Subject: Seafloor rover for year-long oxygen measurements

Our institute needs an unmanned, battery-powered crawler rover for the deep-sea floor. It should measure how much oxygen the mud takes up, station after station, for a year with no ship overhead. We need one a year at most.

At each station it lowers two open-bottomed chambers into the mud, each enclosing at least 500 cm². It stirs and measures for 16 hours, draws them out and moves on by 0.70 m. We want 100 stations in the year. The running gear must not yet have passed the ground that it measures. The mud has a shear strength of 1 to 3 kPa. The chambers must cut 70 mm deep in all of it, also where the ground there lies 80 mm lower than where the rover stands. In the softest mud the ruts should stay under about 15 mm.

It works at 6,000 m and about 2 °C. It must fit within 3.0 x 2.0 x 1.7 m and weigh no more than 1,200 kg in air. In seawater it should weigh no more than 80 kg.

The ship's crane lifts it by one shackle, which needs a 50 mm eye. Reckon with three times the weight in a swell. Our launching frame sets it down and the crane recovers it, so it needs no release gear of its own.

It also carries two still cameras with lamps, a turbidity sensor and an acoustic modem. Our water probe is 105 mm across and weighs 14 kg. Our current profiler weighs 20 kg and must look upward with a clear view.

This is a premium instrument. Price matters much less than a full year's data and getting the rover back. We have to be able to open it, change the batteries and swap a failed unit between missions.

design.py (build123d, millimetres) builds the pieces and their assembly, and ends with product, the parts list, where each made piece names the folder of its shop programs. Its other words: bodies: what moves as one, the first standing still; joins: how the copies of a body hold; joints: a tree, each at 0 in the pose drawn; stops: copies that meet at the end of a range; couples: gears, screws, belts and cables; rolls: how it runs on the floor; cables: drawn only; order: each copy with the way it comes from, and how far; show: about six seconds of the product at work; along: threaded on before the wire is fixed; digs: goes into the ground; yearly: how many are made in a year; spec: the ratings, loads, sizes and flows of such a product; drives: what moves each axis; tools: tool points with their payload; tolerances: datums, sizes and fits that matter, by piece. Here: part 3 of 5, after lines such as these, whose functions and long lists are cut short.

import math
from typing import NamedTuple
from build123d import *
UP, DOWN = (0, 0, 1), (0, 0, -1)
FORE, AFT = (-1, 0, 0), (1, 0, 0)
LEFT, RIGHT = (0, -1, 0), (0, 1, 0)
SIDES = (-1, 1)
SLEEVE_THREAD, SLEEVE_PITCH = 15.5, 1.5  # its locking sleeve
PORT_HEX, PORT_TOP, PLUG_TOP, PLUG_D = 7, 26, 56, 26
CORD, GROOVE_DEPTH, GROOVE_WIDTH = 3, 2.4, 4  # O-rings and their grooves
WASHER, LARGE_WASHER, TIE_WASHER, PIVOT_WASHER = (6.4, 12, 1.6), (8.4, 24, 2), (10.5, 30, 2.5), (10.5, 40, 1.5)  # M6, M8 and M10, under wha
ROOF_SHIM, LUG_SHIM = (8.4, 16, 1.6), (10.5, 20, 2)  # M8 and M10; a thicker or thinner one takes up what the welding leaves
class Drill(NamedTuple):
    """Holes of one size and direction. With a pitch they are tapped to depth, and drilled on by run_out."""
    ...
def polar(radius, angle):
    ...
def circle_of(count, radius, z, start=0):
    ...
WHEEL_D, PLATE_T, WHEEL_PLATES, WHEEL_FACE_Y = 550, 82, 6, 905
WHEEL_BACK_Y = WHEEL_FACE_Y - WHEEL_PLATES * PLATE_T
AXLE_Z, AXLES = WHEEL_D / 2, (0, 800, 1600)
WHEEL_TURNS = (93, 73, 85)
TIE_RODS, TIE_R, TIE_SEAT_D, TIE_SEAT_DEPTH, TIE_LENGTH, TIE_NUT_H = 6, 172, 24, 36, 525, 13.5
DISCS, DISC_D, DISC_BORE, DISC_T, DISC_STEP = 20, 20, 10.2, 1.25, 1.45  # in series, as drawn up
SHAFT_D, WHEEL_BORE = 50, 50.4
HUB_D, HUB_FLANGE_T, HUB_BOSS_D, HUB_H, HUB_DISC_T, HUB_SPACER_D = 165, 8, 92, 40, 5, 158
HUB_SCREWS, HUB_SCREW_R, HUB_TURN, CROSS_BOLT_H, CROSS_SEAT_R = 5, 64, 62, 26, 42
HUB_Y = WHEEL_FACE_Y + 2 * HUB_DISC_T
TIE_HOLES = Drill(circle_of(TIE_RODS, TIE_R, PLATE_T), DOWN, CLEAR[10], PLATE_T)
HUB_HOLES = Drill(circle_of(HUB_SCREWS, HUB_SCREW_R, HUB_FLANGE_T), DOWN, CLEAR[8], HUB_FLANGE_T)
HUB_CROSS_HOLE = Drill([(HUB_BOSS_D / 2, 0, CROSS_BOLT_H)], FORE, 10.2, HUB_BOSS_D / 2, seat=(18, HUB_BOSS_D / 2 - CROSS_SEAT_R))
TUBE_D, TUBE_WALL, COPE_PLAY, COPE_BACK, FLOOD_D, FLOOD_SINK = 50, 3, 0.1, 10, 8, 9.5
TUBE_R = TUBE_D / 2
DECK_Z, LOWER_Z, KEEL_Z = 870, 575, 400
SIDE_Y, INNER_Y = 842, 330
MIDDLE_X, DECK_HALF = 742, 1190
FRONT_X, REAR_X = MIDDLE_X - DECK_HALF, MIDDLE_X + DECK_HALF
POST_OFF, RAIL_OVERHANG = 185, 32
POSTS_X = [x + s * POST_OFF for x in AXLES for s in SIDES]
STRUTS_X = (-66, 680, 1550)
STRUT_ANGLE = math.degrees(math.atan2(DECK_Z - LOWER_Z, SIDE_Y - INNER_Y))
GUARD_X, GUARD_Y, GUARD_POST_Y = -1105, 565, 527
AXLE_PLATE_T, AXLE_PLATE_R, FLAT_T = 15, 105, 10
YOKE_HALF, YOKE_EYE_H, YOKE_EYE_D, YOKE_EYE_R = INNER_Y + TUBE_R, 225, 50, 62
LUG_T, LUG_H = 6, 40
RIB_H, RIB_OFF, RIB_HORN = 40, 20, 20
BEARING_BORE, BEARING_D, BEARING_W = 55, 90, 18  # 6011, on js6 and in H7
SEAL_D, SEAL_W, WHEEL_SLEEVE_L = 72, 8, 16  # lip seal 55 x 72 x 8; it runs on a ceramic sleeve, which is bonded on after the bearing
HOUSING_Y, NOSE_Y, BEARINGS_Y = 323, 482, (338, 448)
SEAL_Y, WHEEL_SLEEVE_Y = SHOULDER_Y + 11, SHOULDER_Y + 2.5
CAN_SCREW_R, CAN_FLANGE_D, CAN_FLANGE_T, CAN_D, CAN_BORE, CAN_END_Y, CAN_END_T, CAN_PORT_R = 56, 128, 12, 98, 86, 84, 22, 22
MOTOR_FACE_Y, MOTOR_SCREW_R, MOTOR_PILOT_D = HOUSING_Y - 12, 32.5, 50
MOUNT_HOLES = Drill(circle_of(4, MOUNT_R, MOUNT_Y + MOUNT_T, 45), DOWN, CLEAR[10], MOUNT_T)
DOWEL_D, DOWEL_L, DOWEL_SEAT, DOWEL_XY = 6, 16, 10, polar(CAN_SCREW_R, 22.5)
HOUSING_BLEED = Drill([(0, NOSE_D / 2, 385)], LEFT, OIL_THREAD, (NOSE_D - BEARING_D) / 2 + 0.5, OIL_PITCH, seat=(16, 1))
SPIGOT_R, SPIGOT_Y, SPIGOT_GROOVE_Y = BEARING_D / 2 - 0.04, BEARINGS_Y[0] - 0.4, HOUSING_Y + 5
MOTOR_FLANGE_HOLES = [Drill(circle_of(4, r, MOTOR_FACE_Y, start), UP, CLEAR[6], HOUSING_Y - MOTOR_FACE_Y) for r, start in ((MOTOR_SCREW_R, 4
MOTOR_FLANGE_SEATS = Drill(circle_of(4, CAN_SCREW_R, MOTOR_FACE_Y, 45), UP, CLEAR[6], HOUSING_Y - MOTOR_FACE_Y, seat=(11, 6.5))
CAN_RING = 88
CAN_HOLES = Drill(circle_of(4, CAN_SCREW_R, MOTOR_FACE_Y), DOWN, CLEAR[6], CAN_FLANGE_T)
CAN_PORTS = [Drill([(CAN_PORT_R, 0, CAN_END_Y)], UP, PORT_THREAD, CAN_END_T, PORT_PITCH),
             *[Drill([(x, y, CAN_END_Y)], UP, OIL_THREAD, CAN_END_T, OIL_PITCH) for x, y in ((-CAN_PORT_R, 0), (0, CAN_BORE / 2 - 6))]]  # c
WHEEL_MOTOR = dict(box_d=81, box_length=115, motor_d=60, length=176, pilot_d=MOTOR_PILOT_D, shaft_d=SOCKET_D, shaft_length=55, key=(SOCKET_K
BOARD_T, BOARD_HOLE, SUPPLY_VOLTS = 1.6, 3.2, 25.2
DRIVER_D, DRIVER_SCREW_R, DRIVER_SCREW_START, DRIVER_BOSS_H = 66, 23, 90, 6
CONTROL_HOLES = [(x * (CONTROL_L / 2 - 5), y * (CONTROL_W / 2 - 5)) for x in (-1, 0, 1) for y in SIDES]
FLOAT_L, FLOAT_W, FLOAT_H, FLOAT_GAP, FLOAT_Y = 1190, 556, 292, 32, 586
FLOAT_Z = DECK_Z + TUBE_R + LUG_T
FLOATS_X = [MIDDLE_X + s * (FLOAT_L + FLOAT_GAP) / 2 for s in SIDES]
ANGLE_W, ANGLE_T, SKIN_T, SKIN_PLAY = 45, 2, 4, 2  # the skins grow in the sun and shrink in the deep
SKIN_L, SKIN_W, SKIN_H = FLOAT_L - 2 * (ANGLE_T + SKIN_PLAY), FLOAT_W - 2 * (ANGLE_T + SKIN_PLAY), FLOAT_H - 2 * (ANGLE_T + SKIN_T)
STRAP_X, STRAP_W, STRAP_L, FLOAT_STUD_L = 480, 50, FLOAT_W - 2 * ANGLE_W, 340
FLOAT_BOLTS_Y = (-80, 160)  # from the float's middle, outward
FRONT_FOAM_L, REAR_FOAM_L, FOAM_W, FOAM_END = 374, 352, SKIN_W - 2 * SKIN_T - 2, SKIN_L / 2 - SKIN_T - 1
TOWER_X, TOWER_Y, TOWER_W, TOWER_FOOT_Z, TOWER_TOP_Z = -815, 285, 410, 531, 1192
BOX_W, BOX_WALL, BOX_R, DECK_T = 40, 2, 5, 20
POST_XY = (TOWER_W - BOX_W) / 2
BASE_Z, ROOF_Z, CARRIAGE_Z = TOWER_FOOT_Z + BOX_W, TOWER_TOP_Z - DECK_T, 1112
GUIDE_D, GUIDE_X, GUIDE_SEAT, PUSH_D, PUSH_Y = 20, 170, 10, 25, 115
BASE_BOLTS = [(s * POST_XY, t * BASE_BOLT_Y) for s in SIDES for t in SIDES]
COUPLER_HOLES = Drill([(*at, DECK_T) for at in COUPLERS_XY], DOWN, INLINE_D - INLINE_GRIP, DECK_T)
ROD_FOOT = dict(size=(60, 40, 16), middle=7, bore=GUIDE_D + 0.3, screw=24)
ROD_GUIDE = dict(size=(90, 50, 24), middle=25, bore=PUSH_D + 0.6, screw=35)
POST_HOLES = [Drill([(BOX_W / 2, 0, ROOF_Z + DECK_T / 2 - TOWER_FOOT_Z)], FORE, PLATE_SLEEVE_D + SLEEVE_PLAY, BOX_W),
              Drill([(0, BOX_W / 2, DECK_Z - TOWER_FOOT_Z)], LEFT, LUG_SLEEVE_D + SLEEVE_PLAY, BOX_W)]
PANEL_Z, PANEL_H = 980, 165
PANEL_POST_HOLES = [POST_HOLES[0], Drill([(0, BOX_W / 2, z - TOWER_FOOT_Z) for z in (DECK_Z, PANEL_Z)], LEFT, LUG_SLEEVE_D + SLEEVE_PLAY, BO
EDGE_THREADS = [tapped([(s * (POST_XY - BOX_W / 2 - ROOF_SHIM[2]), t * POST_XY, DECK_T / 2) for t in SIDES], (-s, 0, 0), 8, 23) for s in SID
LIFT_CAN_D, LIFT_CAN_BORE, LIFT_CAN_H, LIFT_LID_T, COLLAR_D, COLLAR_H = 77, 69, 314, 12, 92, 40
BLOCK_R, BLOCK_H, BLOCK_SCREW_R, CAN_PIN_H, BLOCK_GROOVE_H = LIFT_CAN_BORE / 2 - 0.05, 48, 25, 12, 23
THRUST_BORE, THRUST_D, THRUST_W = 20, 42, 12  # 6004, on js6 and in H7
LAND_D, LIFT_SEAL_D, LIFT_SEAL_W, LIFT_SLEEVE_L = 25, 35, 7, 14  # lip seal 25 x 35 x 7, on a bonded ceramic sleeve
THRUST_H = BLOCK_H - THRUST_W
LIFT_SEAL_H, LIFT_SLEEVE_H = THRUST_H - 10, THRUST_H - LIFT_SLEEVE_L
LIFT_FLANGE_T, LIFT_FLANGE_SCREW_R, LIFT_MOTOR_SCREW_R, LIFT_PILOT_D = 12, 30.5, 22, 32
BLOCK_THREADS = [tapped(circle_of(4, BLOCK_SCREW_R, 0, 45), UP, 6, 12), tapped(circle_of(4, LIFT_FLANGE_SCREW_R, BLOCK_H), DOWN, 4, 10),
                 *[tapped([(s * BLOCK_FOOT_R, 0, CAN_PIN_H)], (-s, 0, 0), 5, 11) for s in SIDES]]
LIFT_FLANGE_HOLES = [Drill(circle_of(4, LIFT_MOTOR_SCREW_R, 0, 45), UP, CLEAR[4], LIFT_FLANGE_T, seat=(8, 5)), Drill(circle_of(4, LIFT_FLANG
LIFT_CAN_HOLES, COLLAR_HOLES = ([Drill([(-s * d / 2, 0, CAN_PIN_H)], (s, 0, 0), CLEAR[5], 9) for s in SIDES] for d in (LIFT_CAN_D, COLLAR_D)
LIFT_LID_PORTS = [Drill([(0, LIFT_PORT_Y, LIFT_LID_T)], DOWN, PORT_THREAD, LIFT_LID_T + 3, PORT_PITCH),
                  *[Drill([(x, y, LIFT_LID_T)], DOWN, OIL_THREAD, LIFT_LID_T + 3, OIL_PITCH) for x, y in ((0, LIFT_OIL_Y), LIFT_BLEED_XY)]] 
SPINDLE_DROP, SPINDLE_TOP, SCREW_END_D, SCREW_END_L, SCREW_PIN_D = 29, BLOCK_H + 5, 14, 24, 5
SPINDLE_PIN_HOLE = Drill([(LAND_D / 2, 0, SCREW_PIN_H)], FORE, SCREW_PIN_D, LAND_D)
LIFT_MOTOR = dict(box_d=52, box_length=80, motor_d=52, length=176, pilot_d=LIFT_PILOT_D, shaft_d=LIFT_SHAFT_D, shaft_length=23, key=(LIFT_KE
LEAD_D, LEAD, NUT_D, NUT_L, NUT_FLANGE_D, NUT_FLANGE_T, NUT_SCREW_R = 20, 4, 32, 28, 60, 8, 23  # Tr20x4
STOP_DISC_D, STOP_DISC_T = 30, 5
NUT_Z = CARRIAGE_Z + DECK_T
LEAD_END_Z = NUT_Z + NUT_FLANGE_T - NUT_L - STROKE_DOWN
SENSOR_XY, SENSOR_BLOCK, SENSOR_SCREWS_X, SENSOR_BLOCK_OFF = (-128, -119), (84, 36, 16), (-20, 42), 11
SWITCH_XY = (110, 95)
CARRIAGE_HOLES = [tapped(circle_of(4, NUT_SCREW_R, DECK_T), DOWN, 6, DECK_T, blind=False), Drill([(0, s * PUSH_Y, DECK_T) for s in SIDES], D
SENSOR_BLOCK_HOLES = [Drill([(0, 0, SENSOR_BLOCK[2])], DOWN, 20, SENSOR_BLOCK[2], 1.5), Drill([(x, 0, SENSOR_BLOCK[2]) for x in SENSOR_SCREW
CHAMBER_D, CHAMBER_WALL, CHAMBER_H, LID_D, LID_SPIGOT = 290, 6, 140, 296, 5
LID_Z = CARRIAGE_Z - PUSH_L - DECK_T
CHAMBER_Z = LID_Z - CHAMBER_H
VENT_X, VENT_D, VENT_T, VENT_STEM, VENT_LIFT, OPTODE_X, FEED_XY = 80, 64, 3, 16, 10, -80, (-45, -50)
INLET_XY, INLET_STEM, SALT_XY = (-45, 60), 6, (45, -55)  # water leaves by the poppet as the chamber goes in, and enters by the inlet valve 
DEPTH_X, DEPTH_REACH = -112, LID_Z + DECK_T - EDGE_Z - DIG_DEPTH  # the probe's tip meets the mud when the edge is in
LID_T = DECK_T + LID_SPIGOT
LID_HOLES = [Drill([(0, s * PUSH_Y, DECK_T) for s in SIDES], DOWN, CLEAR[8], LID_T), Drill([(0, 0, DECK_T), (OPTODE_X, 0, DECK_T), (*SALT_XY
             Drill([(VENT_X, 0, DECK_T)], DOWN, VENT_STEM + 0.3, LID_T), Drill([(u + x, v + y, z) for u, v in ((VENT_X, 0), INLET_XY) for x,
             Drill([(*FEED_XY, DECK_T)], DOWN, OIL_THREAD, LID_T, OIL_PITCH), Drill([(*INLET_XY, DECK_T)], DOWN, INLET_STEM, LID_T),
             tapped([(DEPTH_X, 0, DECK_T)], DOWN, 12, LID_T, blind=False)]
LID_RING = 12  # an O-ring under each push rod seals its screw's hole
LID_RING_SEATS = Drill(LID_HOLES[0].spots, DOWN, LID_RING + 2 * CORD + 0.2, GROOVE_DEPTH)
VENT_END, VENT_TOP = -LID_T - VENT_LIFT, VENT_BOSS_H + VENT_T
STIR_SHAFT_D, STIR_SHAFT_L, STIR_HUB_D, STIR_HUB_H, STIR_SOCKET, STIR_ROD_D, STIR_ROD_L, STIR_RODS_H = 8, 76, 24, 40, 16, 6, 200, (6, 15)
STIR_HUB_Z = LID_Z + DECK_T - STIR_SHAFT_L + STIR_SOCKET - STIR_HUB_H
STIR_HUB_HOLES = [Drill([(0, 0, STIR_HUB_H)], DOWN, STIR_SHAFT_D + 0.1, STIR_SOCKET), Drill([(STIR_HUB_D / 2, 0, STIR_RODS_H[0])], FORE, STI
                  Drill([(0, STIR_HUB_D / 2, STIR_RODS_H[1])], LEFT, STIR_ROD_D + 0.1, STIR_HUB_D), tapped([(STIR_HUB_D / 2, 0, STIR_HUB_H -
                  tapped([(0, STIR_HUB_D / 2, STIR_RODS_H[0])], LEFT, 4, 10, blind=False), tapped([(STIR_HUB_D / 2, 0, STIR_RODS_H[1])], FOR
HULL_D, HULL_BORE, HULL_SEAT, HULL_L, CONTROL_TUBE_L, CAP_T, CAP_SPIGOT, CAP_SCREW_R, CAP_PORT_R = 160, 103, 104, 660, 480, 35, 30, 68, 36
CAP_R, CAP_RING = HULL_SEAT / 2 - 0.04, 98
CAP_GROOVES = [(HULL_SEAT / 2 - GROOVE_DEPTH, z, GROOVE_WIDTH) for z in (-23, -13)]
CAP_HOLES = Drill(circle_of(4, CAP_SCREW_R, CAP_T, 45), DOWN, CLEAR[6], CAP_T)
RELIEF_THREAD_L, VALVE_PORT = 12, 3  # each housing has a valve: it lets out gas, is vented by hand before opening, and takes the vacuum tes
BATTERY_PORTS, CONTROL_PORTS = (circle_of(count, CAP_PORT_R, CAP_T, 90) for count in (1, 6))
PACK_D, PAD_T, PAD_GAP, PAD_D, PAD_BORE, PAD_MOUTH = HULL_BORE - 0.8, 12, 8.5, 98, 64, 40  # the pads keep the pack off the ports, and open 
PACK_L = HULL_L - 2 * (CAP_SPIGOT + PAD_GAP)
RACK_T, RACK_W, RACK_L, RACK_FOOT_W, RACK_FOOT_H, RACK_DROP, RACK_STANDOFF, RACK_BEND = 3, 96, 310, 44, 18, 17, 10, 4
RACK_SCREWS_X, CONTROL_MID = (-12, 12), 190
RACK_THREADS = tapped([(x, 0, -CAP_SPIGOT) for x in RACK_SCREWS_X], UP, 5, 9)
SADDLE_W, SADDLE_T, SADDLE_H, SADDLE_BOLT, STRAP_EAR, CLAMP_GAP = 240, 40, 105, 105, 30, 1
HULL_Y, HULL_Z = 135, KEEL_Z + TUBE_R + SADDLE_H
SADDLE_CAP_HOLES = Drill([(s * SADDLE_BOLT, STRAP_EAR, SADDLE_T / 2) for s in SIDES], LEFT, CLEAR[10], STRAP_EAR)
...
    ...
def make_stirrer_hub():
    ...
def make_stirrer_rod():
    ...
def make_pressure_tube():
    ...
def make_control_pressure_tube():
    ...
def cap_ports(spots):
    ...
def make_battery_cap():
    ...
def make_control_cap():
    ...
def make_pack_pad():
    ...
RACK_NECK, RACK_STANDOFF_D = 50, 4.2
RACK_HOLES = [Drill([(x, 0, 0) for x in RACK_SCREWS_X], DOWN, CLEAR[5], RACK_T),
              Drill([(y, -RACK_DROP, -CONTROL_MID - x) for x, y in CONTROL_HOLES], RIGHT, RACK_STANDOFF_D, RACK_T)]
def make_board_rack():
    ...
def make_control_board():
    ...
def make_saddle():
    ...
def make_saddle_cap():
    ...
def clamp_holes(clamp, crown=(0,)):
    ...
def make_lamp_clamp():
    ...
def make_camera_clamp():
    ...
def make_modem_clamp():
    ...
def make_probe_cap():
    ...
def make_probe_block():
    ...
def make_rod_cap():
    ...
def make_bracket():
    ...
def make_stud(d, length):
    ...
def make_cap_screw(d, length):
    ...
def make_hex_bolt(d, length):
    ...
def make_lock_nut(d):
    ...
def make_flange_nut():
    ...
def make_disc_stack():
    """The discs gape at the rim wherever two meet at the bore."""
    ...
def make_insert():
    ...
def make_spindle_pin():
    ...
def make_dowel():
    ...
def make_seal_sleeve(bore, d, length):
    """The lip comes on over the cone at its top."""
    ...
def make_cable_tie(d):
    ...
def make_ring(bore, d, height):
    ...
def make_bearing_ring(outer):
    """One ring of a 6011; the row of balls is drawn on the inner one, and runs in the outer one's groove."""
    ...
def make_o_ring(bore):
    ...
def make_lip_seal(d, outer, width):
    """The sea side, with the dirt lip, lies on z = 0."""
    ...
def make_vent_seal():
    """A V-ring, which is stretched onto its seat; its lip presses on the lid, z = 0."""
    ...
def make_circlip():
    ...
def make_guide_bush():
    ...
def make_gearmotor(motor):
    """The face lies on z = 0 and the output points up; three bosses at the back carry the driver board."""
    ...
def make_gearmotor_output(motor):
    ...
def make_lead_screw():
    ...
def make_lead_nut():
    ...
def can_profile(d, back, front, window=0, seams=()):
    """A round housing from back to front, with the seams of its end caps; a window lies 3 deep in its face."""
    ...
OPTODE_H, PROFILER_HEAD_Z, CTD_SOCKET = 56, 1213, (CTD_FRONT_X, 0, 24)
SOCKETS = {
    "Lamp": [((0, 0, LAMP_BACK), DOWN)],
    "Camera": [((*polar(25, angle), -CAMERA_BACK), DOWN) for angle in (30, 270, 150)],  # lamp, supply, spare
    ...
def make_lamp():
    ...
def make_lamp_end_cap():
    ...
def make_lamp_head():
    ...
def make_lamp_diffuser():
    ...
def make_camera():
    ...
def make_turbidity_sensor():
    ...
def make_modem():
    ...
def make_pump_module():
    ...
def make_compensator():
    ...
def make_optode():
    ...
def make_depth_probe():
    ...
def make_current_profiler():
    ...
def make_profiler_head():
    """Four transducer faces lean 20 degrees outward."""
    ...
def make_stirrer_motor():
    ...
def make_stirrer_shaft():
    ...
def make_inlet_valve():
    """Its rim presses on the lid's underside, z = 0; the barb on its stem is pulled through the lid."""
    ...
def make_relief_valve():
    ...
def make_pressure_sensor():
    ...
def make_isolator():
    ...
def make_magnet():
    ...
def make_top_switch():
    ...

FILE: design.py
def make_dummy_plug():
    r = SLEEVE_THREAD / 2
    return turned([(0, -85), (6, -85), (7, -70), (4, -66), (4, -35), (9, -25), (9, PORT_HEX), (r, PORT_HEX), (r, PORT_TOP), (0, PORT_TOP)])


BAG_ROWS = [(0, 100, 40, 68), (25, 97, 43, 74), (55, 77, 29, 66), (85, 56, 14, 42), (108, 43, 4, 14)]  # height, middle, half length, half width
BAG_NECK_R, BAG_TIE_H = LIFT_CAN_D / 2 + 2, 120


def make_water_bag():
    """It leans on the motor can, to which its neck is tied."""
    with BuildPart() as piece:
        for z, x, length, width in BAG_ROWS:
            with BuildSketch(Plane.XY.offset(z)), Locations((x, 0)):
                Ellipse(width, length, rotation=90)
        loft()
        with BuildSketch(Plane.XY.offset(98)):
            Circle(BAG_NECK_R)
            Circle(LIFT_CAN_D / 2, mode=Mode.SUBTRACT)
            Rectangle(BAG_NECK_R, 44, align=(Align.MIN, Align.CENTER), mode=Mode.INTERSECT)
        extrude(amount=40)
    return piece.part


def make_foam_block(length):
    with BuildPart() as piece:
        with Locations((FOAM_END, 0, 0)):
            Box(length, FOAM_W, SKIN_H, align=(Align.MAX, Align.CENTER, Align.CENTER))
        drill(Drill([(STRAP_X, y, SKIN_H / 2) for y in FLOAT_BOLTS_Y], DOWN, 16, SKIN_H))
    return piece.part


def make_battery_pack():
    """Nine layers of seven cells in a sleeve with open ends; gas passes between the cells."""
    return turned(can_profile(PACK_D, 0, PACK_L))


# ======== Where everything stands
FLIP = Rot(180, 0, 0)


def facing(at, z, y):
    """A place whose z and y point the ways given."""
    return Plane(at, x_dir=Vector(y).cross(Vector(z)), z_dir=z).location


def between(a, b, inside):
    """A place whose x runs from a to b, and whose y leans toward inside."""
    x = Vector(b) - Vector(a)
    return Plane(a, x_dir=x, z_dir=x.cross(Vector(inside))).location


def lift(places, z):
    return [place * Pos(0, 0, z) for place in places]


def inside(places, *spots):
    return [place * spot for place in places for spot in spots]


def heads(places, holes, sunk=0):
    """Where the screws of these holes bear; sunk is measured into the hole, or out of it if negative."""
    way = Vector(holes.along)
    sunk += holes.seat[1] if holes.seat else 0
    return inside(places, *[Plane(Vector(spot) + way * sunk, z_dir=-way).location for spot in holes.spots])


def tails(places, holes, grip):
    """Where the nuts sit, grip beyond the holes' mouths."""
    return [place * FLIP for place in heads(places, holes._replace(seat=()), grip)]


def on_washers(places, washer=WASHER):
    return lift(places, washer[2])


def sockets(places, name):
    return inside(places, *[Plane(at, z_dir=way).location for at, way in SOCKETS[name]])


def across(x, y, z, thickness):
    """A flat piece in the x-z plane, with its thickness centred on y."""
    return facing((x, y + thickness / 2, z), LEFT, UP)


CORNERS = [(s, x, turn_by) for s in SIDES for x, turn_by in zip(AXLES, WHEEL_TURNS)]
DRIVES = [Pos(x, 0, AXLE_Z) * Rot(-90 * s, 0, 0) * Rot(0, 0, 90 + 90 * s) for s, x, _ in CORNERS]
WHEELS = [Pos(x, 0, AXLE_Z) * Rot(-90 * s, 0, 0) * Rot(0, 0, -s * turn_by) for s, x, turn_by in CORNERS]
HUBS = [wheel * Rot(0, 0, -s * HUB_TURN) for wheel, (s, _, _) in zip(WHEELS, CORNERS)]
WHEEL_MOTORS = lift(DRIVES, MOTOR_FACE_Y)
FACE_PLATES = lift(WHEELS, WHEEL_FACE_Y - PLATE_T)
TIE_TOP_Y = WHEEL_FACE_Y - TIE_SEAT_DEPTH + TIE_NUT_H + 3.5
TIE_BACKS = tails(FACE_PLATES, TIE_HOLES, WHEEL_PLATES * PLATE_T)
DISC_STACKS = on_washers(TIE_BACKS, TIE_WASHER)


def layers(*levels):
    """The plates at these levels of each wheel, counted from its back; the right wheels' plates are turned over."""
    return [wheel * Pos(0, 0, WHEEL_BACK_Y + (k + (s > 0)) * PLATE_T) * (FLIP if s > 0 else Pos()) for wheel, (s, _, _) in zip(WHEELS, CORNERS) for k in levels]


FLOATS = [Pos(x, s * FLOAT_Y, FLOAT_Z) * Rot(0, 0, 90 - 90 * s) for s in SIDES for x in FLOATS_X]
RIMS = inside(FLOATS, Pos(), Pos(0, 0, FLOAT_H) * FLIP)
STRAPS = inside(FLOATS, *[Pos(s * STRAP_X, 0, 0) for s in SIDES])
STRAP_TOP = FLOAT_H - ANGLE_T + LUG_T
FLOAT_BOLTS = inside(STRAPS, *[Pos(0, y, 0) for y in FLOAT_BOLTS_Y])
EYE_BOLTS, CONE_BOLTS = (2, 6, 8, 12), (3, 9)  # the inner bolt of each front strap, and the outer one of the foremost
EYE_TURNS = (70, 135, 0, 0)
EYE_BEARERS = [k // len(FLOAT_BOLTS_Y) for k in EYE_BOLTS]
RIBS = [facing((STRAPS[k].position.X - RIB_OFF - FLAT_T / 2, STRAPS[k].position.Y, DECK_Z), AFT, UP) for k in EYE_BEARERS]
NUT_BOLTS = [k for k in range(len(FLOAT_BOLTS)) if k not in EYE_BOLTS + CONE_BOLTS]

TOWERS = [Pos(TOWER_X, s * TOWER_Y, 0) for s in SIDES]
TOWER_POSTS, PANEL_POSTS = ([Pos(TOWER_X + t * POST_XY, s * (TOWER_Y + out * POST_XY), TOWER_FOOT_Z) for s in SIDES for t in SIDES] for out in (1, -1))
PANEL_Y = TOWER_Y - (TOWER_W + LUG_T) / 2
PANEL_BOLTS = [facing((TOWER_X + t * POST_XY, s * (PANEL_Y - LUG_T / 2), PANEL_Z), (0, -s, 0), UP) for s in SIDES for t in SIDES]
ROOFS, BASES, CARRIAGES, BLOCKS, LIDS = (lift(TOWERS, z) for z in (ROOF_Z, BASE_Z, CARRIAGE_Z, TOWER_TOP_Z, LID_Z))
LIFT_FLANGES = lift(BLOCKS, BLOCK_H)
LIFT_MOTORS = inside(lift(LIFT_FLANGES, LIFT_FLANGE_T), FLIP)
LIFT_LIDS = lift(BLOCKS, LIFT_CAN_H)
LID_TOPS = lift(LIDS, DECK_T)
SENSOR_BLOCKS = inside(BLOCKS, Pos(*SENSOR_XY))
OPTODES = inside(LID_TOPS, Pos(OPTODE_X, 0)) + lift(SENSOR_BLOCKS, SENSOR_BLOCK[2])
SALT_SENSORS = inside(LID_TOPS, Pos(*SALT_XY))
DEPTH_PROBES, TOP_SWITCHES = inside(LID_TOPS, Pos(DEPTH_X, 0)), inside(BLOCKS, Pos(*SWITCH_XY))
BASE_SEATS = inside(BASES, *[Pos(x, y, DECK_T) for x, y in BASE_BOLTS])
ROD_FEET = inside(lift(BASES, DECK_T), *[Rot(0, 0, a) * Pos(-GUIDE_X, 0) for a in (0, 180)])
ROD_GUIDES = inside(lift(BASES, DECK_T), *[Rot(0, 0, a) * Pos(PUSH_Y, 0) for a in (-90, 90)])
ROD_BLOCK_SEATS = heads(ROD_FEET, rod_block_hole(ROD_FOOT)) + heads(ROD_GUIDES, rod_block_hole(ROD_GUIDE))
ROOF_SEATS = [seat for roof in ROOFS for holes in EDGE_THREADS for seat in heads([roof], holes)]
STIR_HUBS = lift(TOWERS, STIR_HUB_Z)
LUGS_Y = [s * TOWER_Y + t * ((TOWER_W + LUG_T) / 2 + LUG_SHIM[2]) for s in SIDES for t in SIDES]
LUG_BOLTS = inside(TOWERS, *[facing((s * POST_XY, t * (TOWER_W / 2 - BOX_W), DECK_Z), (0, -t, 0), UP) for s in SIDES for t in SIDES])
DRIVERS = inside(WHEEL_MOTORS, Pos(0, 0, -WHEEL_MOTOR["length"] - DRIVER_BOSS_H) * FLIP) + inside(LIFT_MOTORS, Pos(0, 0, -LIFT_MOTOR["length"] - DRIVER_BOSS_H) * FLIP)

HULL_SEATS = [(POSTS_X[1:3], HULL_Y), (POSTS_X[4:6], -HULL_Y), (POSTS_X[4:6], HULL_Y)]  # controller, two batteries
HULL_LENGTHS, HULL_OVERHANGS = (CONTROL_TUBE_L, HULL_L, HULL_L), (25, 65, 65)
HULLS = [facing((xs[1] + over, y, HULL_Z), FORE, UP) for (xs, y), over in zip(HULL_SEATS, HULL_OVERHANGS)]
FRONT_CAPS, REAR_CAPS = [hull * Pos(0, 0, length) for hull, length in zip(HULLS, HULL_LENGTHS)], inside(HULLS, Rot(0, 180, 0))
BATTERY_CAPS = FRONT_CAPS[1:] + REAR_CAPS[1:]
CONTROL_CAPS = [FRONT_CAPS[0], REAR_CAPS[0]]
RACK = FRONT_CAPS[0] * Pos(0, 0, -CAP_SPIGOT)
CONTROL = RACK * facing((0, RACK_STANDOFF - RACK_DROP, -CONTROL_MID), RIGHT, FORE)
PROFILER = facing((PROFILER_X, -HULL_Y, DECK_Z), UP, FORE)
SADDLES = lift([facing((x, y, HULL_Z), FORE, UP) for xs, y in HULL_SEATS for x in xs] + [PROFILER], -SADDLE_T / 2)


def dipped(angle):
    return (-polar(1, angle)[0], 0, -polar(1, angle)[1])


CROWN_OFF = TUBE_R + CAMERA_CLAMP["height"]
LAMPS = [facing(LAMP_AT, FORE, UP), facing(REAR_LAMP_AT, AFT, UP)]
TURBIDITY = facing((TURBIDITY_XZ[0], 0, TURBIDITY_XZ[1]), FORE, RIGHT)
CAMERA_ROD = Pos(*ROD_XY, ROD_FOOT_Z) * Rot(0, 0, -CAMERA_YAW)
CAMERA = CAMERA_ROD * facing((0, -ROD_D / 2 - SPACER_T - CAMERA_CLAMP["height"], CAMERA_Z - ROD_FOOT_Z), dipped(CAMERA_DIP), RIGHT)
PADS = [Pos(GAUGE_X, -INNER_Y, LOWER_Z + TUBE_R), Pos(REAR_X, ISOLATOR_Y, DECK_Z + TUBE_R) * Rot(0, 0, 90)]
PAD_BLOCKS = lift(PADS, FLAT_T)
GAUGE, ISOLATOR = lift(PAD_BLOCKS, SENSOR_BLOCK[2])
REAR_CAMERA = facing((REAR_X, 0, DECK_Z - CROWN_OFF), AFT, UP)
MODEM = facing((REAR_X - CROWN_OFF, MODEM_Y, DECK_Z), UP, AFT)
PUMP = facing((POSTS_X[1], SADDLE_BOLTS_Y[0], KEEL_Z + CROWN_OFF), FORE, DOWN)
COMPENSATORS = [facing((POSTS_X[0], s * SADDLE_BOLTS_Y[-1], KEEL_Z + CROWN_OFF), FORE, DOWN) for s in SIDES]
CAMERAS = [CAMERA, REAR_CAMERA * Pos(0, 0, -70)]
ON_TUBES = [REAR_CAMERA, PUMP, *COMPENSATORS]
HALVES = (Pos(0, 0, -CLAMP_T / 2), Rot(0, 0, 180) * Pos(0, 0, -CLAMP_T / 2))
LAMP_CLAMPS, CAMERA_CLAMPS, MODEM_CLAMPS = (inside(places, *HALVES) for places in ([*LAMPS, TURBIDITY], [CAMERA, *ON_TUBES], [MODEM]))
PIVOT_SEATS = heads(LAMP_CLAMPS[4:], clamp_holes(LAMP_CLAMP)[1], -BRACKET_T)
CTD = Pos(0, *CTD_YZ)
CTD_UP = (0, -polar(1, CTD_LEAN)[1], polar(1, CTD_LEAN)[0])
CTD_CLAMPS = [facing((x + CLAMP_T / 2, *CTD_YZ), FORE, CTD_UP) for x in CTD_CLAMPS_X]
BRACKET_Y = LAMP_CLAMP["height"] + BRACKET_T / 2
BRACKET_BOLTS = [facing((x, s * (BRACKET_Y + BRACKET_T / 2 + LUG_T), DECK_Z), (0, s, 0), UP) for s in SIDES for x in BRACKET_BOLTS_X]
STEADY_L = 40
STEADY_SCREWS = [facing((STEADY_X, s * (LAMP_D / 2 + STEADY_L), TURBIDITY_XZ[1]), (0, s, 0), UP) for s in SIDES]
FRONT_STRUT = facing((STRUTS_X[0], -INNER_Y, LOWER_Z), (0, -polar(1, STRUT_ANGLE)[0], polar(1, STRUT_ANGLE)[1]), AFT)
TUBE_TIES = [*[FRONT_STRUT * Pos(0, 0, along) for along in STRUT_TIES], facing((RAIL_TIE_X, -SIDE_Y, DECK_Z), AFT, UP)]

CAN_SEATS, BLOCK_SEATS = tails(DRIVES, CAN_HOLES, CAN_FLANGE_T), heads(BLOCKS, BLOCK_THREADS[0], -DECK_T)
SENSOR_SEATS = heads(SENSOR_BLOCKS + PAD_BLOCKS, SENSOR_BLOCK_HOLES[1])
CARRIAGE_SEATS, LID_SEATS = heads(CARRIAGES, CARRIAGE_HOLES[1]), tails(LIDS, LID_HOLES[0], LID_T)
DRIVE_PLUGS, LIFT_PLUGS, COUPLER_PLUGS = heads(DRIVES, CAN_PORTS[0]), heads(LIFT_LIDS, LIFT_LID_PORTS[0]), heads(BASES, COUPLER_HOLES)
BATTERY_PLUGS, BATTERY_VALVES = (heads(caps[1:], cap_ports(BATTERY_PORTS)) for caps in (FRONT_CAPS, REAR_CAPS))
FRONT_PLUGS, REAR_PLUGS = (heads([cap], cap_ports(CONTROL_PORTS)) for cap in CONTROL_CAPS)
VALVES = [FRONT_PLUGS.pop(VALVE_PORT), *BATTERY_VALVES]
BULKHEADS = DRIVE_PLUGS + LIFT_PLUGS + BATTERY_PLUGS + FRONT_PLUGS + REAR_PLUGS
CHAMBER_PLUGS, ROOF_PLUGS, SALT_PLUGS = (sockets(places, "Optode") for places in (OPTODES[:2], OPTODES[2:], SALT_SENSORS))
DEPTH_PLUGS, STIRRER_PLUGS, SWITCH_PLUGS = sockets(DEPTH_PROBES, "Depth probe"), sockets(LID_TOPS, "Stirrer motor"), sockets(TOP_SWITCHES, "Top switch")
CAMERA_PLUGS, LAMP_PLUGS = sockets(CAMERAS, "Camera"), sockets(LAMPS, "Lamp")
SPARE_SOCKETS = [CAMERA_PLUGS.pop(k) for k in (5, 2)]
SINGLE_PLUGS = [sockets([place], name)[0] for place, name in ((TURBIDITY, "Turbidity sensor"), (MODEM, "Modem"), (PUMP, "Pump module"), (PROFILER, "Current profiler"), (GAUGE, "Isolator"), (ISOLATOR, "Isolator"))]
DECK_PLUGS = [Pos(x, -SIDE_Y, z) for x, z in DECK_LEADS_XZ]
CTD_PLUG, = sockets([CTD], "CTD probe")
RED_SOCKETS = BULKHEADS + COUPLER_PLUGS + CHAMBER_PLUGS + ROOF_PLUGS + SALT_PLUGS + DEPTH_PLUGS + STIRRER_PLUGS + CAMERA_PLUGS + SINGLE_PLUGS + DECK_PLUGS[:2]
BLACK_SOCKETS = [*LAMP_PLUGS, CTD_PLUG, *SWITCH_PLUGS, DECK_PLUGS[2]]
BLEED_PLUGS = heads(DRIVES, CAN_PORTS[2]) + heads(LIFT_LIDS, LIFT_LID_PORTS[2]) + heads(DRIVES, HOUSING_BLEED)
NIPPLES = heads(DRIVES, CAN_PORTS[1]) + heads(LIFT_LIDS, LIFT_LID_PORTS[1]) + heads(LIDS, LID_HOLES[4])


def copies(piece, places):
    return [place * piece for place in places]


if __name__ == "__main__":
    assembly = Compound(children=[
        *copies(make_lower_rail(), [Pos(POSTS_X[0] - RAIL_OVERHANG, s * INNER_Y, LOWER_Z) for s in SIDES]),  # Lower rail
        *copies(make_chassis_post(), [between((x, s * INNER_Y, KEEL_Z), (x, s * INNER_Y, LOWER_Z), (0, -s, 0)) for s in SIDES for x in POSTS_X]),  # Chassis post
        *copies(make_bottom_tube(), [between((x, -INNER_Y, KEEL_Z), (x, INNER_Y, KEEL_Z), UP) for x in POSTS_X]),  # Bottom tube
        *copies(make_axle_plate(), [across(x, s * INNER_Y, AXLE_Z, AXLE_PLATE_T) for s, x, _ in CORNERS]),  # Axle plate
        *copies(make_lifting_stay(), [across(MIDDLE_X, s * INNER_Y, DECK_Z, FLAT_T) for s in SIDES]),  # Lifting stay
        *copies(make_strut(), [between((x, s * INNER_Y, LOWER_Z), (x, s * SIDE_Y, DECK_Z), UP) for s in SIDES for x in STRUTS_X]),  # Strut
        *copies(make_inner_rail(), [between((x, s * INNER_Y, DECK_Z), (x + DECK_HALF, s * INNER_Y, DECK_Z), UP) for x in (FRONT_X, MIDDLE_X) for s in SIDES]),  # Inner rail
        between((MIDDLE_X, -SIDE_Y, DECK_Z), (MIDDLE_X, SIDE_Y, DECK_Z), UP) * make_middle_tube(),  # Middle tube-1
        facing((PROFILER_X + SADDLE_H, 0, DECK_Z), AFT, UP) * make_profiler_bar(),  # Profiler bar-1
        *copies(make_side_rail(), [between((FRONT_X, s * SIDE_Y, DECK_Z), (REAR_X, s * SIDE_Y, DECK_Z), (0, -s, 0)) for s in SIDES]),  # Side rail
        *copies(make_end_tube(), [between((x, -s * SIDE_Y, DECK_Z), (x, s * SIDE_Y, DECK_Z), (-s, 0, 0)) for s, x in zip(SIDES, (FRONT_X, REAR_X))]),  # End tube
        between((GUARD_X, 0, KEEL_Z), (POSTS_X[0], 0, KEEL_Z), UP) * make_keel(),  # Keel-1
        *copies(make_guard_side(), [between((GUARD_X, s * GUARD_Y, DECK_Z), (FRONT_X, s * GUARD_Y, DECK_Z), (0, -s, 0)) for s in SIDES]),  # Guard side
        between((GUARD_X, -GUARD_Y, DECK_Z), (GUARD_X, GUARD_Y, DECK_Z), AFT) * make_guard_front(),  # Guard front-1
        *copies(make_guard_post(), [between((GUARD_X, s * GUARD_POST_Y, KEEL_Z), (GUARD_X, s * GUARD_POST_Y, DECK_Z), (0, -s, 0)) for s in SIDES]),  # Guard post
        between((GUARD_X, -GUARD_POST_Y, KEEL_Z), (GUARD_X, GUARD_POST_Y, KEEL_Z), UP) * make_guard_sill(),  # Guard sill-1
        facing((MIDDLE_X - AXLE_PLATE_T / 2, 0, DECK_Z + TUBE_R + YOKE_EYE_H), AFT, UP) * make_lifting_yoke(),  # Lifting yoke-1
        *copies(make_front_lug(), [across(GUARD_X, y, DECK_Z, LUG_T) for y in LUGS_Y]),  # Front lug
        *copies(make_rear_lug(), [across(FRONT_X, y, DECK_Z, LUG_T) * Rot(0, 0, 180) for y in LUGS_Y]),  # Rear lug
        *copies(make_bearer(), lift(STRAPS, -LUG_T)),  # Bearer
        *copies(make_bearer_rib(), RIBS),  # Bearer rib
        *copies(make_hanger(), [between((x, -SIDE_Y, DECK_Z), (x, *CTD_ROD_YZ), RIGHT) * Pos(0, 0, -LUG_T / 2) for x in HANGERS_X]),  # Hanger
        facing((CTD_ROD_X[0], *CTD_ROD_YZ), AFT, UP) * make_probe_rod(),  # Probe rod-1
        CAMERA_ROD * make_camera_rod(),  # Camera rod-1
        *copies(make_isolator_pad(), PADS),  # Isolator pad
        *copies(make_lamp_post(), [Pos(at) * Pos(0, 0, LAMP_CLAMP["height"]) for at in (LAMP_AT, REAR_LAMP_AT)]),  # Lamp post

        *copies(make_bearing_housing(), DRIVES),  # Bearing housing
        *copies(make_lip_seal(BEARING_BORE, SEAL_D, SEAL_W), inside(lift(DRIVES, SEAL_Y), FLIP)),  # Wheel seal
        *copies(make_bearing_ring(False), inside(DRIVES, *[Pos(0, 0, y) for y in BEARINGS_Y])),  # Wheel bearing inner ring
        *copies(make_bearing_ring(True), inside(DRIVES, *[Pos(0, 0, y) for y in BEARINGS_Y])),  # Wheel bearing outer ring
        *copies(make_wheel_shaft(), HUBS),  # Wheel shaft
        *copies(make_seal_sleeve(SHAFT_D, BEARING_BORE, WHEEL_SLEEVE_L), lift(HUBS, WHEEL_SLEEVE_Y)),  # Wheel seal sleeve
        *copies(make_motor_flange(), DRIVES),  # Motor flange
        *copies(make_dowel(), inside(DRIVES, Pos(*DOWEL_XY, HOUSING_Y + DOWEL_SEAT - DOWEL_L))),  # Flange dowel
        *copies(make_cap_screw(6, 16), heads(DRIVES, MOTOR_FLANGE_SEATS)),  # Flange screw
        *copies(make_o_ring(84), lift(DRIVES, SPIGOT_GROOVE_Y + GROOVE_WIDTH / 2)),  # Flange O-ring
        *copies(make_gearmotor(WHEEL_MOTOR), WHEEL_MOTORS),  # Wheel gearmotor
        *copies(make_gearmotor_output(WHEEL_MOTOR), lift(HUBS, MOTOR_FACE_Y)),  # Wheel gearmotor output
        *copies(make_cap_screw(6, 25), tails(DRIVES, MOTOR_FLANGE_HOLES[0], HOUSING_Y - MOTOR_FACE_Y)),  # Wheel motor screw
        *copies(make_motor_can(), DRIVES),  # Motor can
        *copies(make_o_ring(CAN_RING), lift(DRIVES, MOTOR_FACE_Y - GROOVE_DEPTH / 2)),  # Can O-ring
        *copies(make_ring(*WASHER), CAN_SEATS),  # Can washer
        *copies(make_cap_screw(6, 35), on_washers(CAN_SEATS)),  # Can screw
        *copies(make_cap_screw(10, 25), heads(DRIVES, MOUNT_HOLES)),  # Drive screw
        *copies(make_driver_board(), DRIVERS),  # Driver board
        *copies(make_cap_screw(3, 8), inside(DRIVERS, *[Pos(spot) for spot in circle_of(3, DRIVER_SCREW_R, BOARD_T, DRIVER_SCREW_START)])),  # Driver screw

        *copies(make_back_plate(), layers(0, 1)),  # Back plate
        *copies(make_wheel_plate(), layers(4)),  # Wheel plate
        *copies(make_staggered_plate(), layers(2, 3)),  # Staggered plate
        *copies(make_left_face_plate(), FACE_PLATES[:3]),  # Left face plate
        *copies(make_right_face_plate(), FACE_PLATES[3:]),  # Right face plate
        *copies(make_stud(10, TIE_LENGTH), inside(WHEELS, *[Pos(spot) for spot in circle_of(TIE_RODS, TIE_R, TIE_TOP_Y)])),  # Tie rod
        *copies(make_ring(*TIE_WASHER), TIE_BACKS),  # Tie washer
        *copies(make_disc_stack(), DISC_STACKS),  # Disc spring stack
        *copies(make_flange_nut(), heads(FACE_PLATES, TIE_HOLES, TIE_SEAT_DEPTH) + lift(DISC_STACKS, DISCS * DISC_STEP)),  # Tie nut
        *copies(make_insert(), inside(HUBS, *[Pos(spot) for spot in circle_of(HUB_SCREWS, HUB_SCREW_R, WHEEL_FACE_Y)])),  # Hub insert
        *copies(make_hub_washer(), lift(HUBS, WHEEL_FACE_Y)),  # Hub washer
        *copies(make_hub_spacer(), lift(HUBS, WHEEL_FACE_Y + HUB_DISC_T)),  # Hub spacer
        *copies(make_hub(), lift(HUBS, HUB_Y)),  # Hub
        *copies(make_cap_screw(8, 35), heads(lift(HUBS, HUB_Y), HUB_HOLES)),  # Hub screw
        *copies(make_cap_screw(10, 80), heads(lift(HUBS, HUB_Y), HUB_CROSS_HOLE)),  # Cross bolt

        *copies(make_long_angle(), inside(RIMS, *[Rot(0, 0, a) * Pos(0, -FLOAT_W / 2) for a in (0, 180)])),  # Long angle
        *copies(make_short_angle(), inside(RIMS, *[Rot(0, 0, a) * Pos(0, -FLOAT_L / 2) for a in (90, 270)])),  # Short angle
        *copies(make_deck_skin(), inside(FLOATS, Pos(0, 0, ANGLE_T), Pos(0, 0, FLOAT_H - ANGLE_T - SKIN_T))),  # Deck skin
        *copies(make_side_skin(), inside(FLOATS, facing((0, SKIN_W / 2, FLOAT_H / 2), LEFT, UP))),  # Side skin
        *copies(make_inner_skin(), inside(FLOATS, facing((0, -SKIN_W / 2, FLOAT_H / 2), RIGHT, UP))),  # Inner skin
        *copies(make_end_skin(), inside(FLOATS, *[facing((s * SKIN_L / 2, 0, FLOAT_H / 2), (-s, 0, 0), UP) for s in SIDES])),  # End skin
        *copies(make_foam_block(FRONT_FOAM_L), inside(lift(FLOATS[0::2], FLOAT_H / 2), Pos(), Rot(0, 180, 0))),  # Front foam block
        *copies(make_foam_block(REAR_FOAM_L), inside(lift(FLOATS[1::2], FLOAT_H / 2), Pos(), Rot(0, 180, 0))),  # Rear foam block
        *copies(make_strap(), lift(STRAPS, FLOAT_H - ANGLE_T)),  # Strap
        *copies(make_float_pad(), STRAPS),  # Float pad
        *copies(make_stud(12, FLOAT_STUD_L), lift(FLOAT_BOLTS, STRAP_TOP + 18)),  # Float stud
        *copies(make_lock_nut(12), inside(lift(FLOAT_BOLTS, -LUG_T), FLIP) + lift([FLOAT_BOLTS[k] for k in NUT_BOLTS], STRAP_TOP)),  # Float nut
        *copies(make_eye_nut(), lift([FLOAT_BOLTS[k] * Rot(0, 0, a) for k, a in zip(EYE_BOLTS, EYE_TURNS)], STRAP_TOP)),  # Eye nut
        *copies(make_guide_cone(), lift([FLOAT_BOLTS[k] for k in CONE_BOLTS], STRAP_TOP)),  # Guide cone

        *copies(make_tower_post(), TOWER_POSTS),  # Tower post
        *copies(make_panel_post(), PANEL_POSTS),  # Panel post
        *copies(make_plate_sleeve(), tails(TOWER_POSTS + PANEL_POSTS, POST_HOLES[0], 0)),  # Plate sleeve

        *copies(make_lug_sleeve(), tails(TOWER_POSTS, POST_HOLES[1], 0) + tails(PANEL_POSTS, PANEL_POST_HOLES[1], 0)),  # Lug sleeve
        *copies(make_cable_panel(), [across(TOWER_X, s * PANEL_Y, PANEL_Z, LUG_T) for s in SIDES]),  # Cable panel
        *copies(make_hex_bolt(10, 60), PANEL_BOLTS),  # Panel bolt
        *copies(make_lock_nut(10), inside(lift(PANEL_BOLTS, -LUG_T - BOX_W), FLIP)),  # Panel nut
        *copies(make_tower_rail(), inside(TOWERS, *[Rot(0, 0, a) * facing((0, -POST_XY, TOWER_FOOT_Z + BOX_W / 2), AFT, UP) for a in (0, 180, 90, 270)])),  # Tower rail
        *copies(make_base_plate(), BASES),  # Base plate
        *copies(make_ring(*LARGE_WASHER), BASE_SEATS),  # Base washer
        *copies(make_hex_bolt(8, 75), on_washers(BASE_SEATS, LARGE_WASHER)),  # Base bolt
        *copies(make_lock_nut(8), inside(lift(BASE_SEATS, -DECK_T - BOX_W), FLIP)),  # Base nut
        *copies(make_rod_foot(), ROD_FEET),  # Rod foot
        *copies(make_rod_guide(), ROD_GUIDES),  # Rod guide
        *copies(make_ring(*WASHER), ROD_BLOCK_SEATS),  # Rod block washer
        *copies(make_cap_screw(6, 35), on_washers(ROD_BLOCK_SEATS[:len(ROD_FEET)])),  # Rod foot screw
        *copies(make_cap_screw(6, 45), on_washers(ROD_BLOCK_SEATS[len(ROD_FEET):])),  # Rod guide screw
        *copies(make_roof_plate(), ROOFS),  # Roof plate
        *copies(make_ring(*ROOF_SHIM), ROOF_SEATS),  # Roof shim
        *copies(make_hex_bolt(8, 60), lift(ROOF_SEATS, ROOF_SHIM[2] + BOX_W)),  # Plate bolt
        *copies(make_ring(*LUG_SHIM), lift(LUG_BOLTS, -BOX_W - LUG_SHIM[2])),  # Lug shim
        *copies(make_hex_bolt(10, 65), LUG_BOLTS),  # Tower bolt
        *copies(make_lock_nut(10), inside(lift(LUG_BOLTS, -LUG_T - LUG_SHIM[2] - BOX_W), FLIP)),  # Tower nut
        *copies(make_guide_rod(), inside(BASES, *[Pos(s * GUIDE_X, 0, DECK_T - GUIDE_SEAT) for s in SIDES])),  # Guide rod
        *copies(make_carriage(), CARRIAGES),  # Carriage
        *copies(make_guide_bush(), heads(CARRIAGES, BUSH_SEATS)),  # Guide bush
        *copies(make_ring(*LARGE_WASHER), heads(CARRIAGES, BUSH_THREADS)),  # Bush washer
        *copies(make_cap_screw(8, 20), on_washers(heads(CARRIAGES, BUSH_THREADS), LARGE_WASHER)),  # Bush screw
        *copies(make_magnet(), tails(CARRIAGES, MAGNET_SEAT, DECK_T)),  # Magnet
        *copies(make_top_switch(), TOP_SWITCHES),  # Top switch
        *copies(make_lead_nut(), lift(TOWERS, NUT_Z)),  # Lead nut
        *copies(make_cap_screw(6, 25), heads(CARRIAGES, CARRIAGE_HOLES[0], -NUT_FLANGE_T)),  # Nut screw
        *copies(make_lead_screw(), lift(BLOCKS, -SPINDLE_DROP)),  # Lead screw
        *copies(make_stop_disc(), lift(TOWERS, LEAD_END_Z - STOP_DISC_T)),  # Stop disc
        *copies(make_cap_screw(8, 20), inside(lift(TOWERS, LEAD_END_Z - STOP_DISC_T), FLIP)),  # Stop screw
        *copies(make_spindle_pin(), tails(BLOCKS, SPINDLE_PIN_HOLE, 0.5)),  # Spindle pin
        *copies(make_lift_spindle(), BLOCKS),  # Lift spindle
        *copies(make_seal_sleeve(THRUST_BORE + 0.05, LAND_D, LIFT_SLEEVE_L), lift(BLOCKS, LIFT_SLEEVE_H)),  # Lift seal sleeve
        *copies(make_lift_block(), BLOCKS),  # Lift block
        *copies(make_ring(*WASHER), BLOCK_SEATS),  # Block washer
        *copies(make_cap_screw(6, 30), on_washers(BLOCK_SEATS)),  # Block screw
        *copies(make_lip_seal(LAND_D, LIFT_SEAL_D, LIFT_SEAL_W), lift(BLOCKS, LIFT_SEAL_H)),  # Lift seal
        *copies(make_ring(THRUST_BORE, 27, THRUST_W), lift(BLOCKS, THRUST_H)),  # Lift bearing inner ring
        *copies(make_ring(27.1, THRUST_D, THRUST_W), lift(BLOCKS, THRUST_H)),  # Lift bearing outer ring
        *copies(make_circlip(), lift(BLOCKS, BLOCK_H + 0.05)),  # Circlip
        *copies(make_o_ring(63), lift(BLOCKS, BLOCK_GROOVE_H + GROOVE_WIDTH / 2)),  # Lift O-ring
        *copies(make_lift_flange(), LIFT_FLANGES),  # Lift flange
        *copies(make_cap_screw(4, 20), heads(LIFT_FLANGES, LIFT_FLANGE_HOLES[0])),  # Lift motor screw
        *copies(make_cap_screw(4, 20), tails(LIFT_FLANGES, LIFT_FLANGE_HOLES[1], LIFT_FLANGE_T)),  # Lift flange screw
        *copies(make_gearmotor(LIFT_MOTOR), LIFT_MOTORS),  # Lift gearmotor
        *copies(make_gearmotor_output(LIFT_MOTOR), LIFT_MOTORS),  # Lift gearmotor output
        *copies(make_lift_can(), BLOCKS),  # Lift can
        *copies(make_lift_can_lid(), LIFT_LIDS),  # Lift can lid
        *copies(make_lift_collar(), BLOCKS),  # Lift collar
        *copies(make_cap_screw(5, 20), heads(inside(BLOCKS, Pos(), Rot(0, 0, 180)), COLLAR_HOLES[0])),  # Collar screw
        *copies(make_water_bag(), inside(BLOCKS, Pos(), Rot(0, 0, 180))),  # Water bag
        *copies(make_ring(2 * BAG_NECK_R, 2 * BAG_NECK_R + 3, 5), lift(BLOCKS, BAG_TIE_H)),  # Bag tie
        *copies(make_cable_tie(LIFT_CAN_D), inside(BLOCKS, *[Pos(0, 0, z) * Rot(0, 0, -60) for z in CAN_TIES_H])),  # Can tie
        *copies(make_sensor_block(), SENSOR_BLOCKS + PAD_BLOCKS),  # Sensor block
        *copies(make_ring(*WASHER), SENSOR_SEATS),  # Sensor block washer
        *copies(make_cap_screw(6, 16), on_washers(SENSOR_SEATS[4:])),  # Isolator screw
        GAUGE * make_pressure_sensor(),  # Pressure sensor-1
        ISOLATOR * make_isolator(),  # Isolator-1
        *copies(make_cap_screw(6, 25), on_washers(SENSOR_SEATS[:4])),  # Sensor block screw

        *copies(make_push_rod(), inside(LID_TOPS, *[Pos(0, s * PUSH_Y) for s in SIDES])),  # Push rod
        *copies(make_ring(*LARGE_WASHER), CARRIAGE_SEATS),  # Carriage washer
        *copies(make_cap_screw(8, 35), on_washers(CARRIAGE_SEATS, LARGE_WASHER)),  # Carriage screw
        *copies(make_ring(*LARGE_WASHER), LID_SEATS),  # Lid washer
        *copies(make_cap_screw(8, 40), on_washers(LID_SEATS, LARGE_WASHER)),  # Lid screw
        *copies(make_chamber_lid(), LIDS),  # Chamber lid
        *copies(make_o_ring(LID_RING), heads(LIDS, LID_RING_SEATS, GROOVE_DEPTH / 2)),  # Lid O-ring
        *copies(make_chamber(), lift(TOWERS, CHAMBER_Z)),  # Chamber
        *copies(make_cutting_ring(), lift(TOWERS, CHAMBER_Z)),  # Cutting ring
        *copies(make_vent_poppet(), inside(LID_TOPS, Pos(VENT_X, 0))),  # Vent poppet
        *copies(make_vent_seal(), inside(LID_TOPS, Pos(VENT_X, 0))),  # Vent seal
        *copies(make_lock_nut(12), inside(LID_TOPS, Pos(VENT_X, 0, VENT_END) * FLIP)),  # Vent nut
        *copies(make_stirrer_motor(), LID_TOPS),  # Stirrer motor
        *copies(make_stirrer_shaft(), LID_TOPS),  # Stirrer shaft
        *copies(make_stirrer_hub(), STIR_HUBS),  # Stirrer hub
        *copies(make_stirrer_rod(), [rod for hub in STIR_HUBS for holes in STIR_HUB_HOLES[1:3] for rod in tails([hub], holes, (STIR_HUB_D - STIR_ROD_L) / 2)]),  # Stirrer rod
        *copies(make_stud(4, 8), heads(STIR_HUBS, STIR_HUB_HOLES[3], 0.8)),  # Stirrer set screw
        *copies(make_stud(4, 8), [screw for hub in STIR_HUBS for holes in STIR_HUB_HOLES[4:] for screw in heads([hub], holes, (STIR_HUB_D - STIR_ROD_D) / 2 - 8)]),  # Rod set screw
        *copies(make_optode(), OPTODES),  # Optode
        *copies(make_optode(), SALT_SENSORS),  # Conductivity sensor
        *copies(make_depth_probe(), DEPTH_PROBES),  # Depth probe
        *copies(make_inlet_valve(), inside(LIDS, Pos(*INLET_XY, -LID_SPIGOT))),  # Inlet valve

        HULLS[0] * make_control_pressure_tube(),  # Control pressure tube-1
        *copies(make_pressure_tube(), HULLS[1:]),  # Pressure tube
        *copies(make_control_cap(), CONTROL_CAPS),  # Control cap
        *copies(make_battery_cap(), BATTERY_CAPS),  # Battery cap
        *copies(make_pack_pad(), lift(BATTERY_CAPS, -CAP_SPIGOT - PAD_T)),  # Pack pad
        *copies(make_relief_valve(), VALVES),  # Relief valve
        *copies(make_o_ring(CAP_RING), inside(FRONT_CAPS + REAR_CAPS, *[Pos(0, 0, z + width / 2) for _, z, width in CAP_GROOVES])),  # Cap O-ring
        *copies(make_cap_screw(6, 45), heads(FRONT_CAPS + REAR_CAPS, CAP_HOLES)),  # Cap screw
        *copies(make_battery_pack(), lift(HULLS[1:], CAP_SPIGOT + PAD_GAP)),  # Battery pack
        RACK * make_board_rack(),  # Board rack-1
        *copies(make_cap_screw(5, 10), heads(FRONT_CAPS[:1], RACK_THREADS, -RACK_T)),  # Rack screw
        *copies(make_ring(3, RACK_STANDOFF_D, RACK_STANDOFF), tails([RACK], RACK_HOLES[1], 0)),  # Standoff
        CONTROL * make_control_board(),  # Control board-1
        *copies(make_cap_screw(3, 8), [CONTROL * Pos(x, y, BOARD_T) for x, y in CONTROL_HOLES]),  # Board screw
        *copies(make_saddle(), SADDLES),  # Saddle
        *copies(make_saddle_cap(), SADDLES),  # Saddle cap
        *copies(make_cap_screw(10, 200), heads(SADDLES[:-1], SADDLE_CAP_HOLES)),  # Saddle bolt
        *copies(make_cap_screw(10, 160), heads(SADDLES[-1:], SADDLE_CAP_HOLES)),  # Profiler bolt
        *copies(make_lock_nut(10), tails(SADDLES[:-1], SADDLE_CAP_HOLES, STRAP_EAR + SADDLE_H + TUBE_D) + tails(SADDLES[-1:], SADDLE_CAP_HOLES, STRAP_EAR + SADDLE_H + FLAT_T)),  # Saddle nut

        *copies(make_lamp_clamp(), LAMP_CLAMPS),  # Lamp clamp
        *copies(make_camera_clamp(), CAMERA_CLAMPS),  # Camera clamp
        *copies(make_modem_clamp(), MODEM_CLAMPS),  # Modem clamp
        *copies(make_cap_screw(6, 40), heads(LAMP_CLAMPS, clamp_holes(LAMP_CLAMP)[0]) + heads(CAMERA_CLAMPS + MODEM_CLAMPS, clamp_holes(CAMERA_CLAMP)[0])),  # Clamp screw
        *copies(make_cap_screw(10, 55), heads([CAMERA_ROD], ROD_HOLE)),  # Camera pivot screw
        *copies(make_camera_spacer(), tails([CAMERA_ROD], ROD_HOLE, ROD_D)),  # Camera spacer
        *copies(make_cap_screw(10, 70), heads(CAMERA_CLAMPS[2::2], clamp_holes(CAMERA_CLAMP)[1], -TUBE_D) + heads(MODEM_CLAMPS[:1], clamp_holes(CAMERA_CLAMP, MODEM_SCREWS)[1], -TUBE_D)),  # Crown screw
        *copies(make_ring(*PIVOT_WASHER), PIVOT_SEATS),  # Pivot washer
        *copies(make_cap_screw(10, 35), on_washers(PIVOT_SEATS, PIVOT_WASHER)),  # Sensor pivot screw
        *copies(make_hex_bolt(6, STEADY_L), STEADY_SCREWS),  # Steady screw
        *copies(make_bracket(), [across(0, s * BRACKET_Y, 0, BRACKET_T) for s in SIDES]),  # Bracket
        *copies(make_hex_bolt(8, 30), BRACKET_BOLTS),  # Bracket bolt
        *copies(make_lock_nut(8), inside(lift(BRACKET_BOLTS, -LUG_T - BRACKET_T), FLIP)),  # Bracket nut
        *copies(make_probe_block(), CTD_CLAMPS),  # Probe block
        *copies(make_probe_cap(), CTD_CLAMPS),  # Probe cap
        *copies(make_rod_cap(), inside(CTD_CLAMPS, Pos(0, CTD_ROD_UP))),  # Rod cap
        *copies(make_cap_screw(8, 90), heads(CTD_CLAMPS, CTD_CAP_HOLES)),  # Probe screw
        *copies(make_cap_screw(8, 60), heads(CTD_CLAMPS, CTD_BLOCK_HOLES[1])),  # Rod cap screw
        *copies(make_lamp(), LAMPS),  # Lamp
        *copies(make_lamp_end_cap(), LAMPS),  # Lamp end cap
        *copies(make_lamp_head(), LAMPS),  # Lamp head
        *copies(make_lamp_diffuser(), LAMPS),  # Lamp diffuser
        *copies(make_camera(), CAMERAS),  # Camera
        TURBIDITY * make_turbidity_sensor(),  # Turbidity sensor-1
        MODEM * make_modem(),  # Modem-1
        PUMP * make_pump_module(),  # Pump module-1
        *copies(make_compensator(), COMPENSATORS),  # Compensator
        PROFILER * make_current_profiler(),  # Current profiler-1
        PROFILER * Pos(0, 0, PROFILER_HEAD_Z - DECK_Z) * make_profiler_head(),  # Profiler head-1
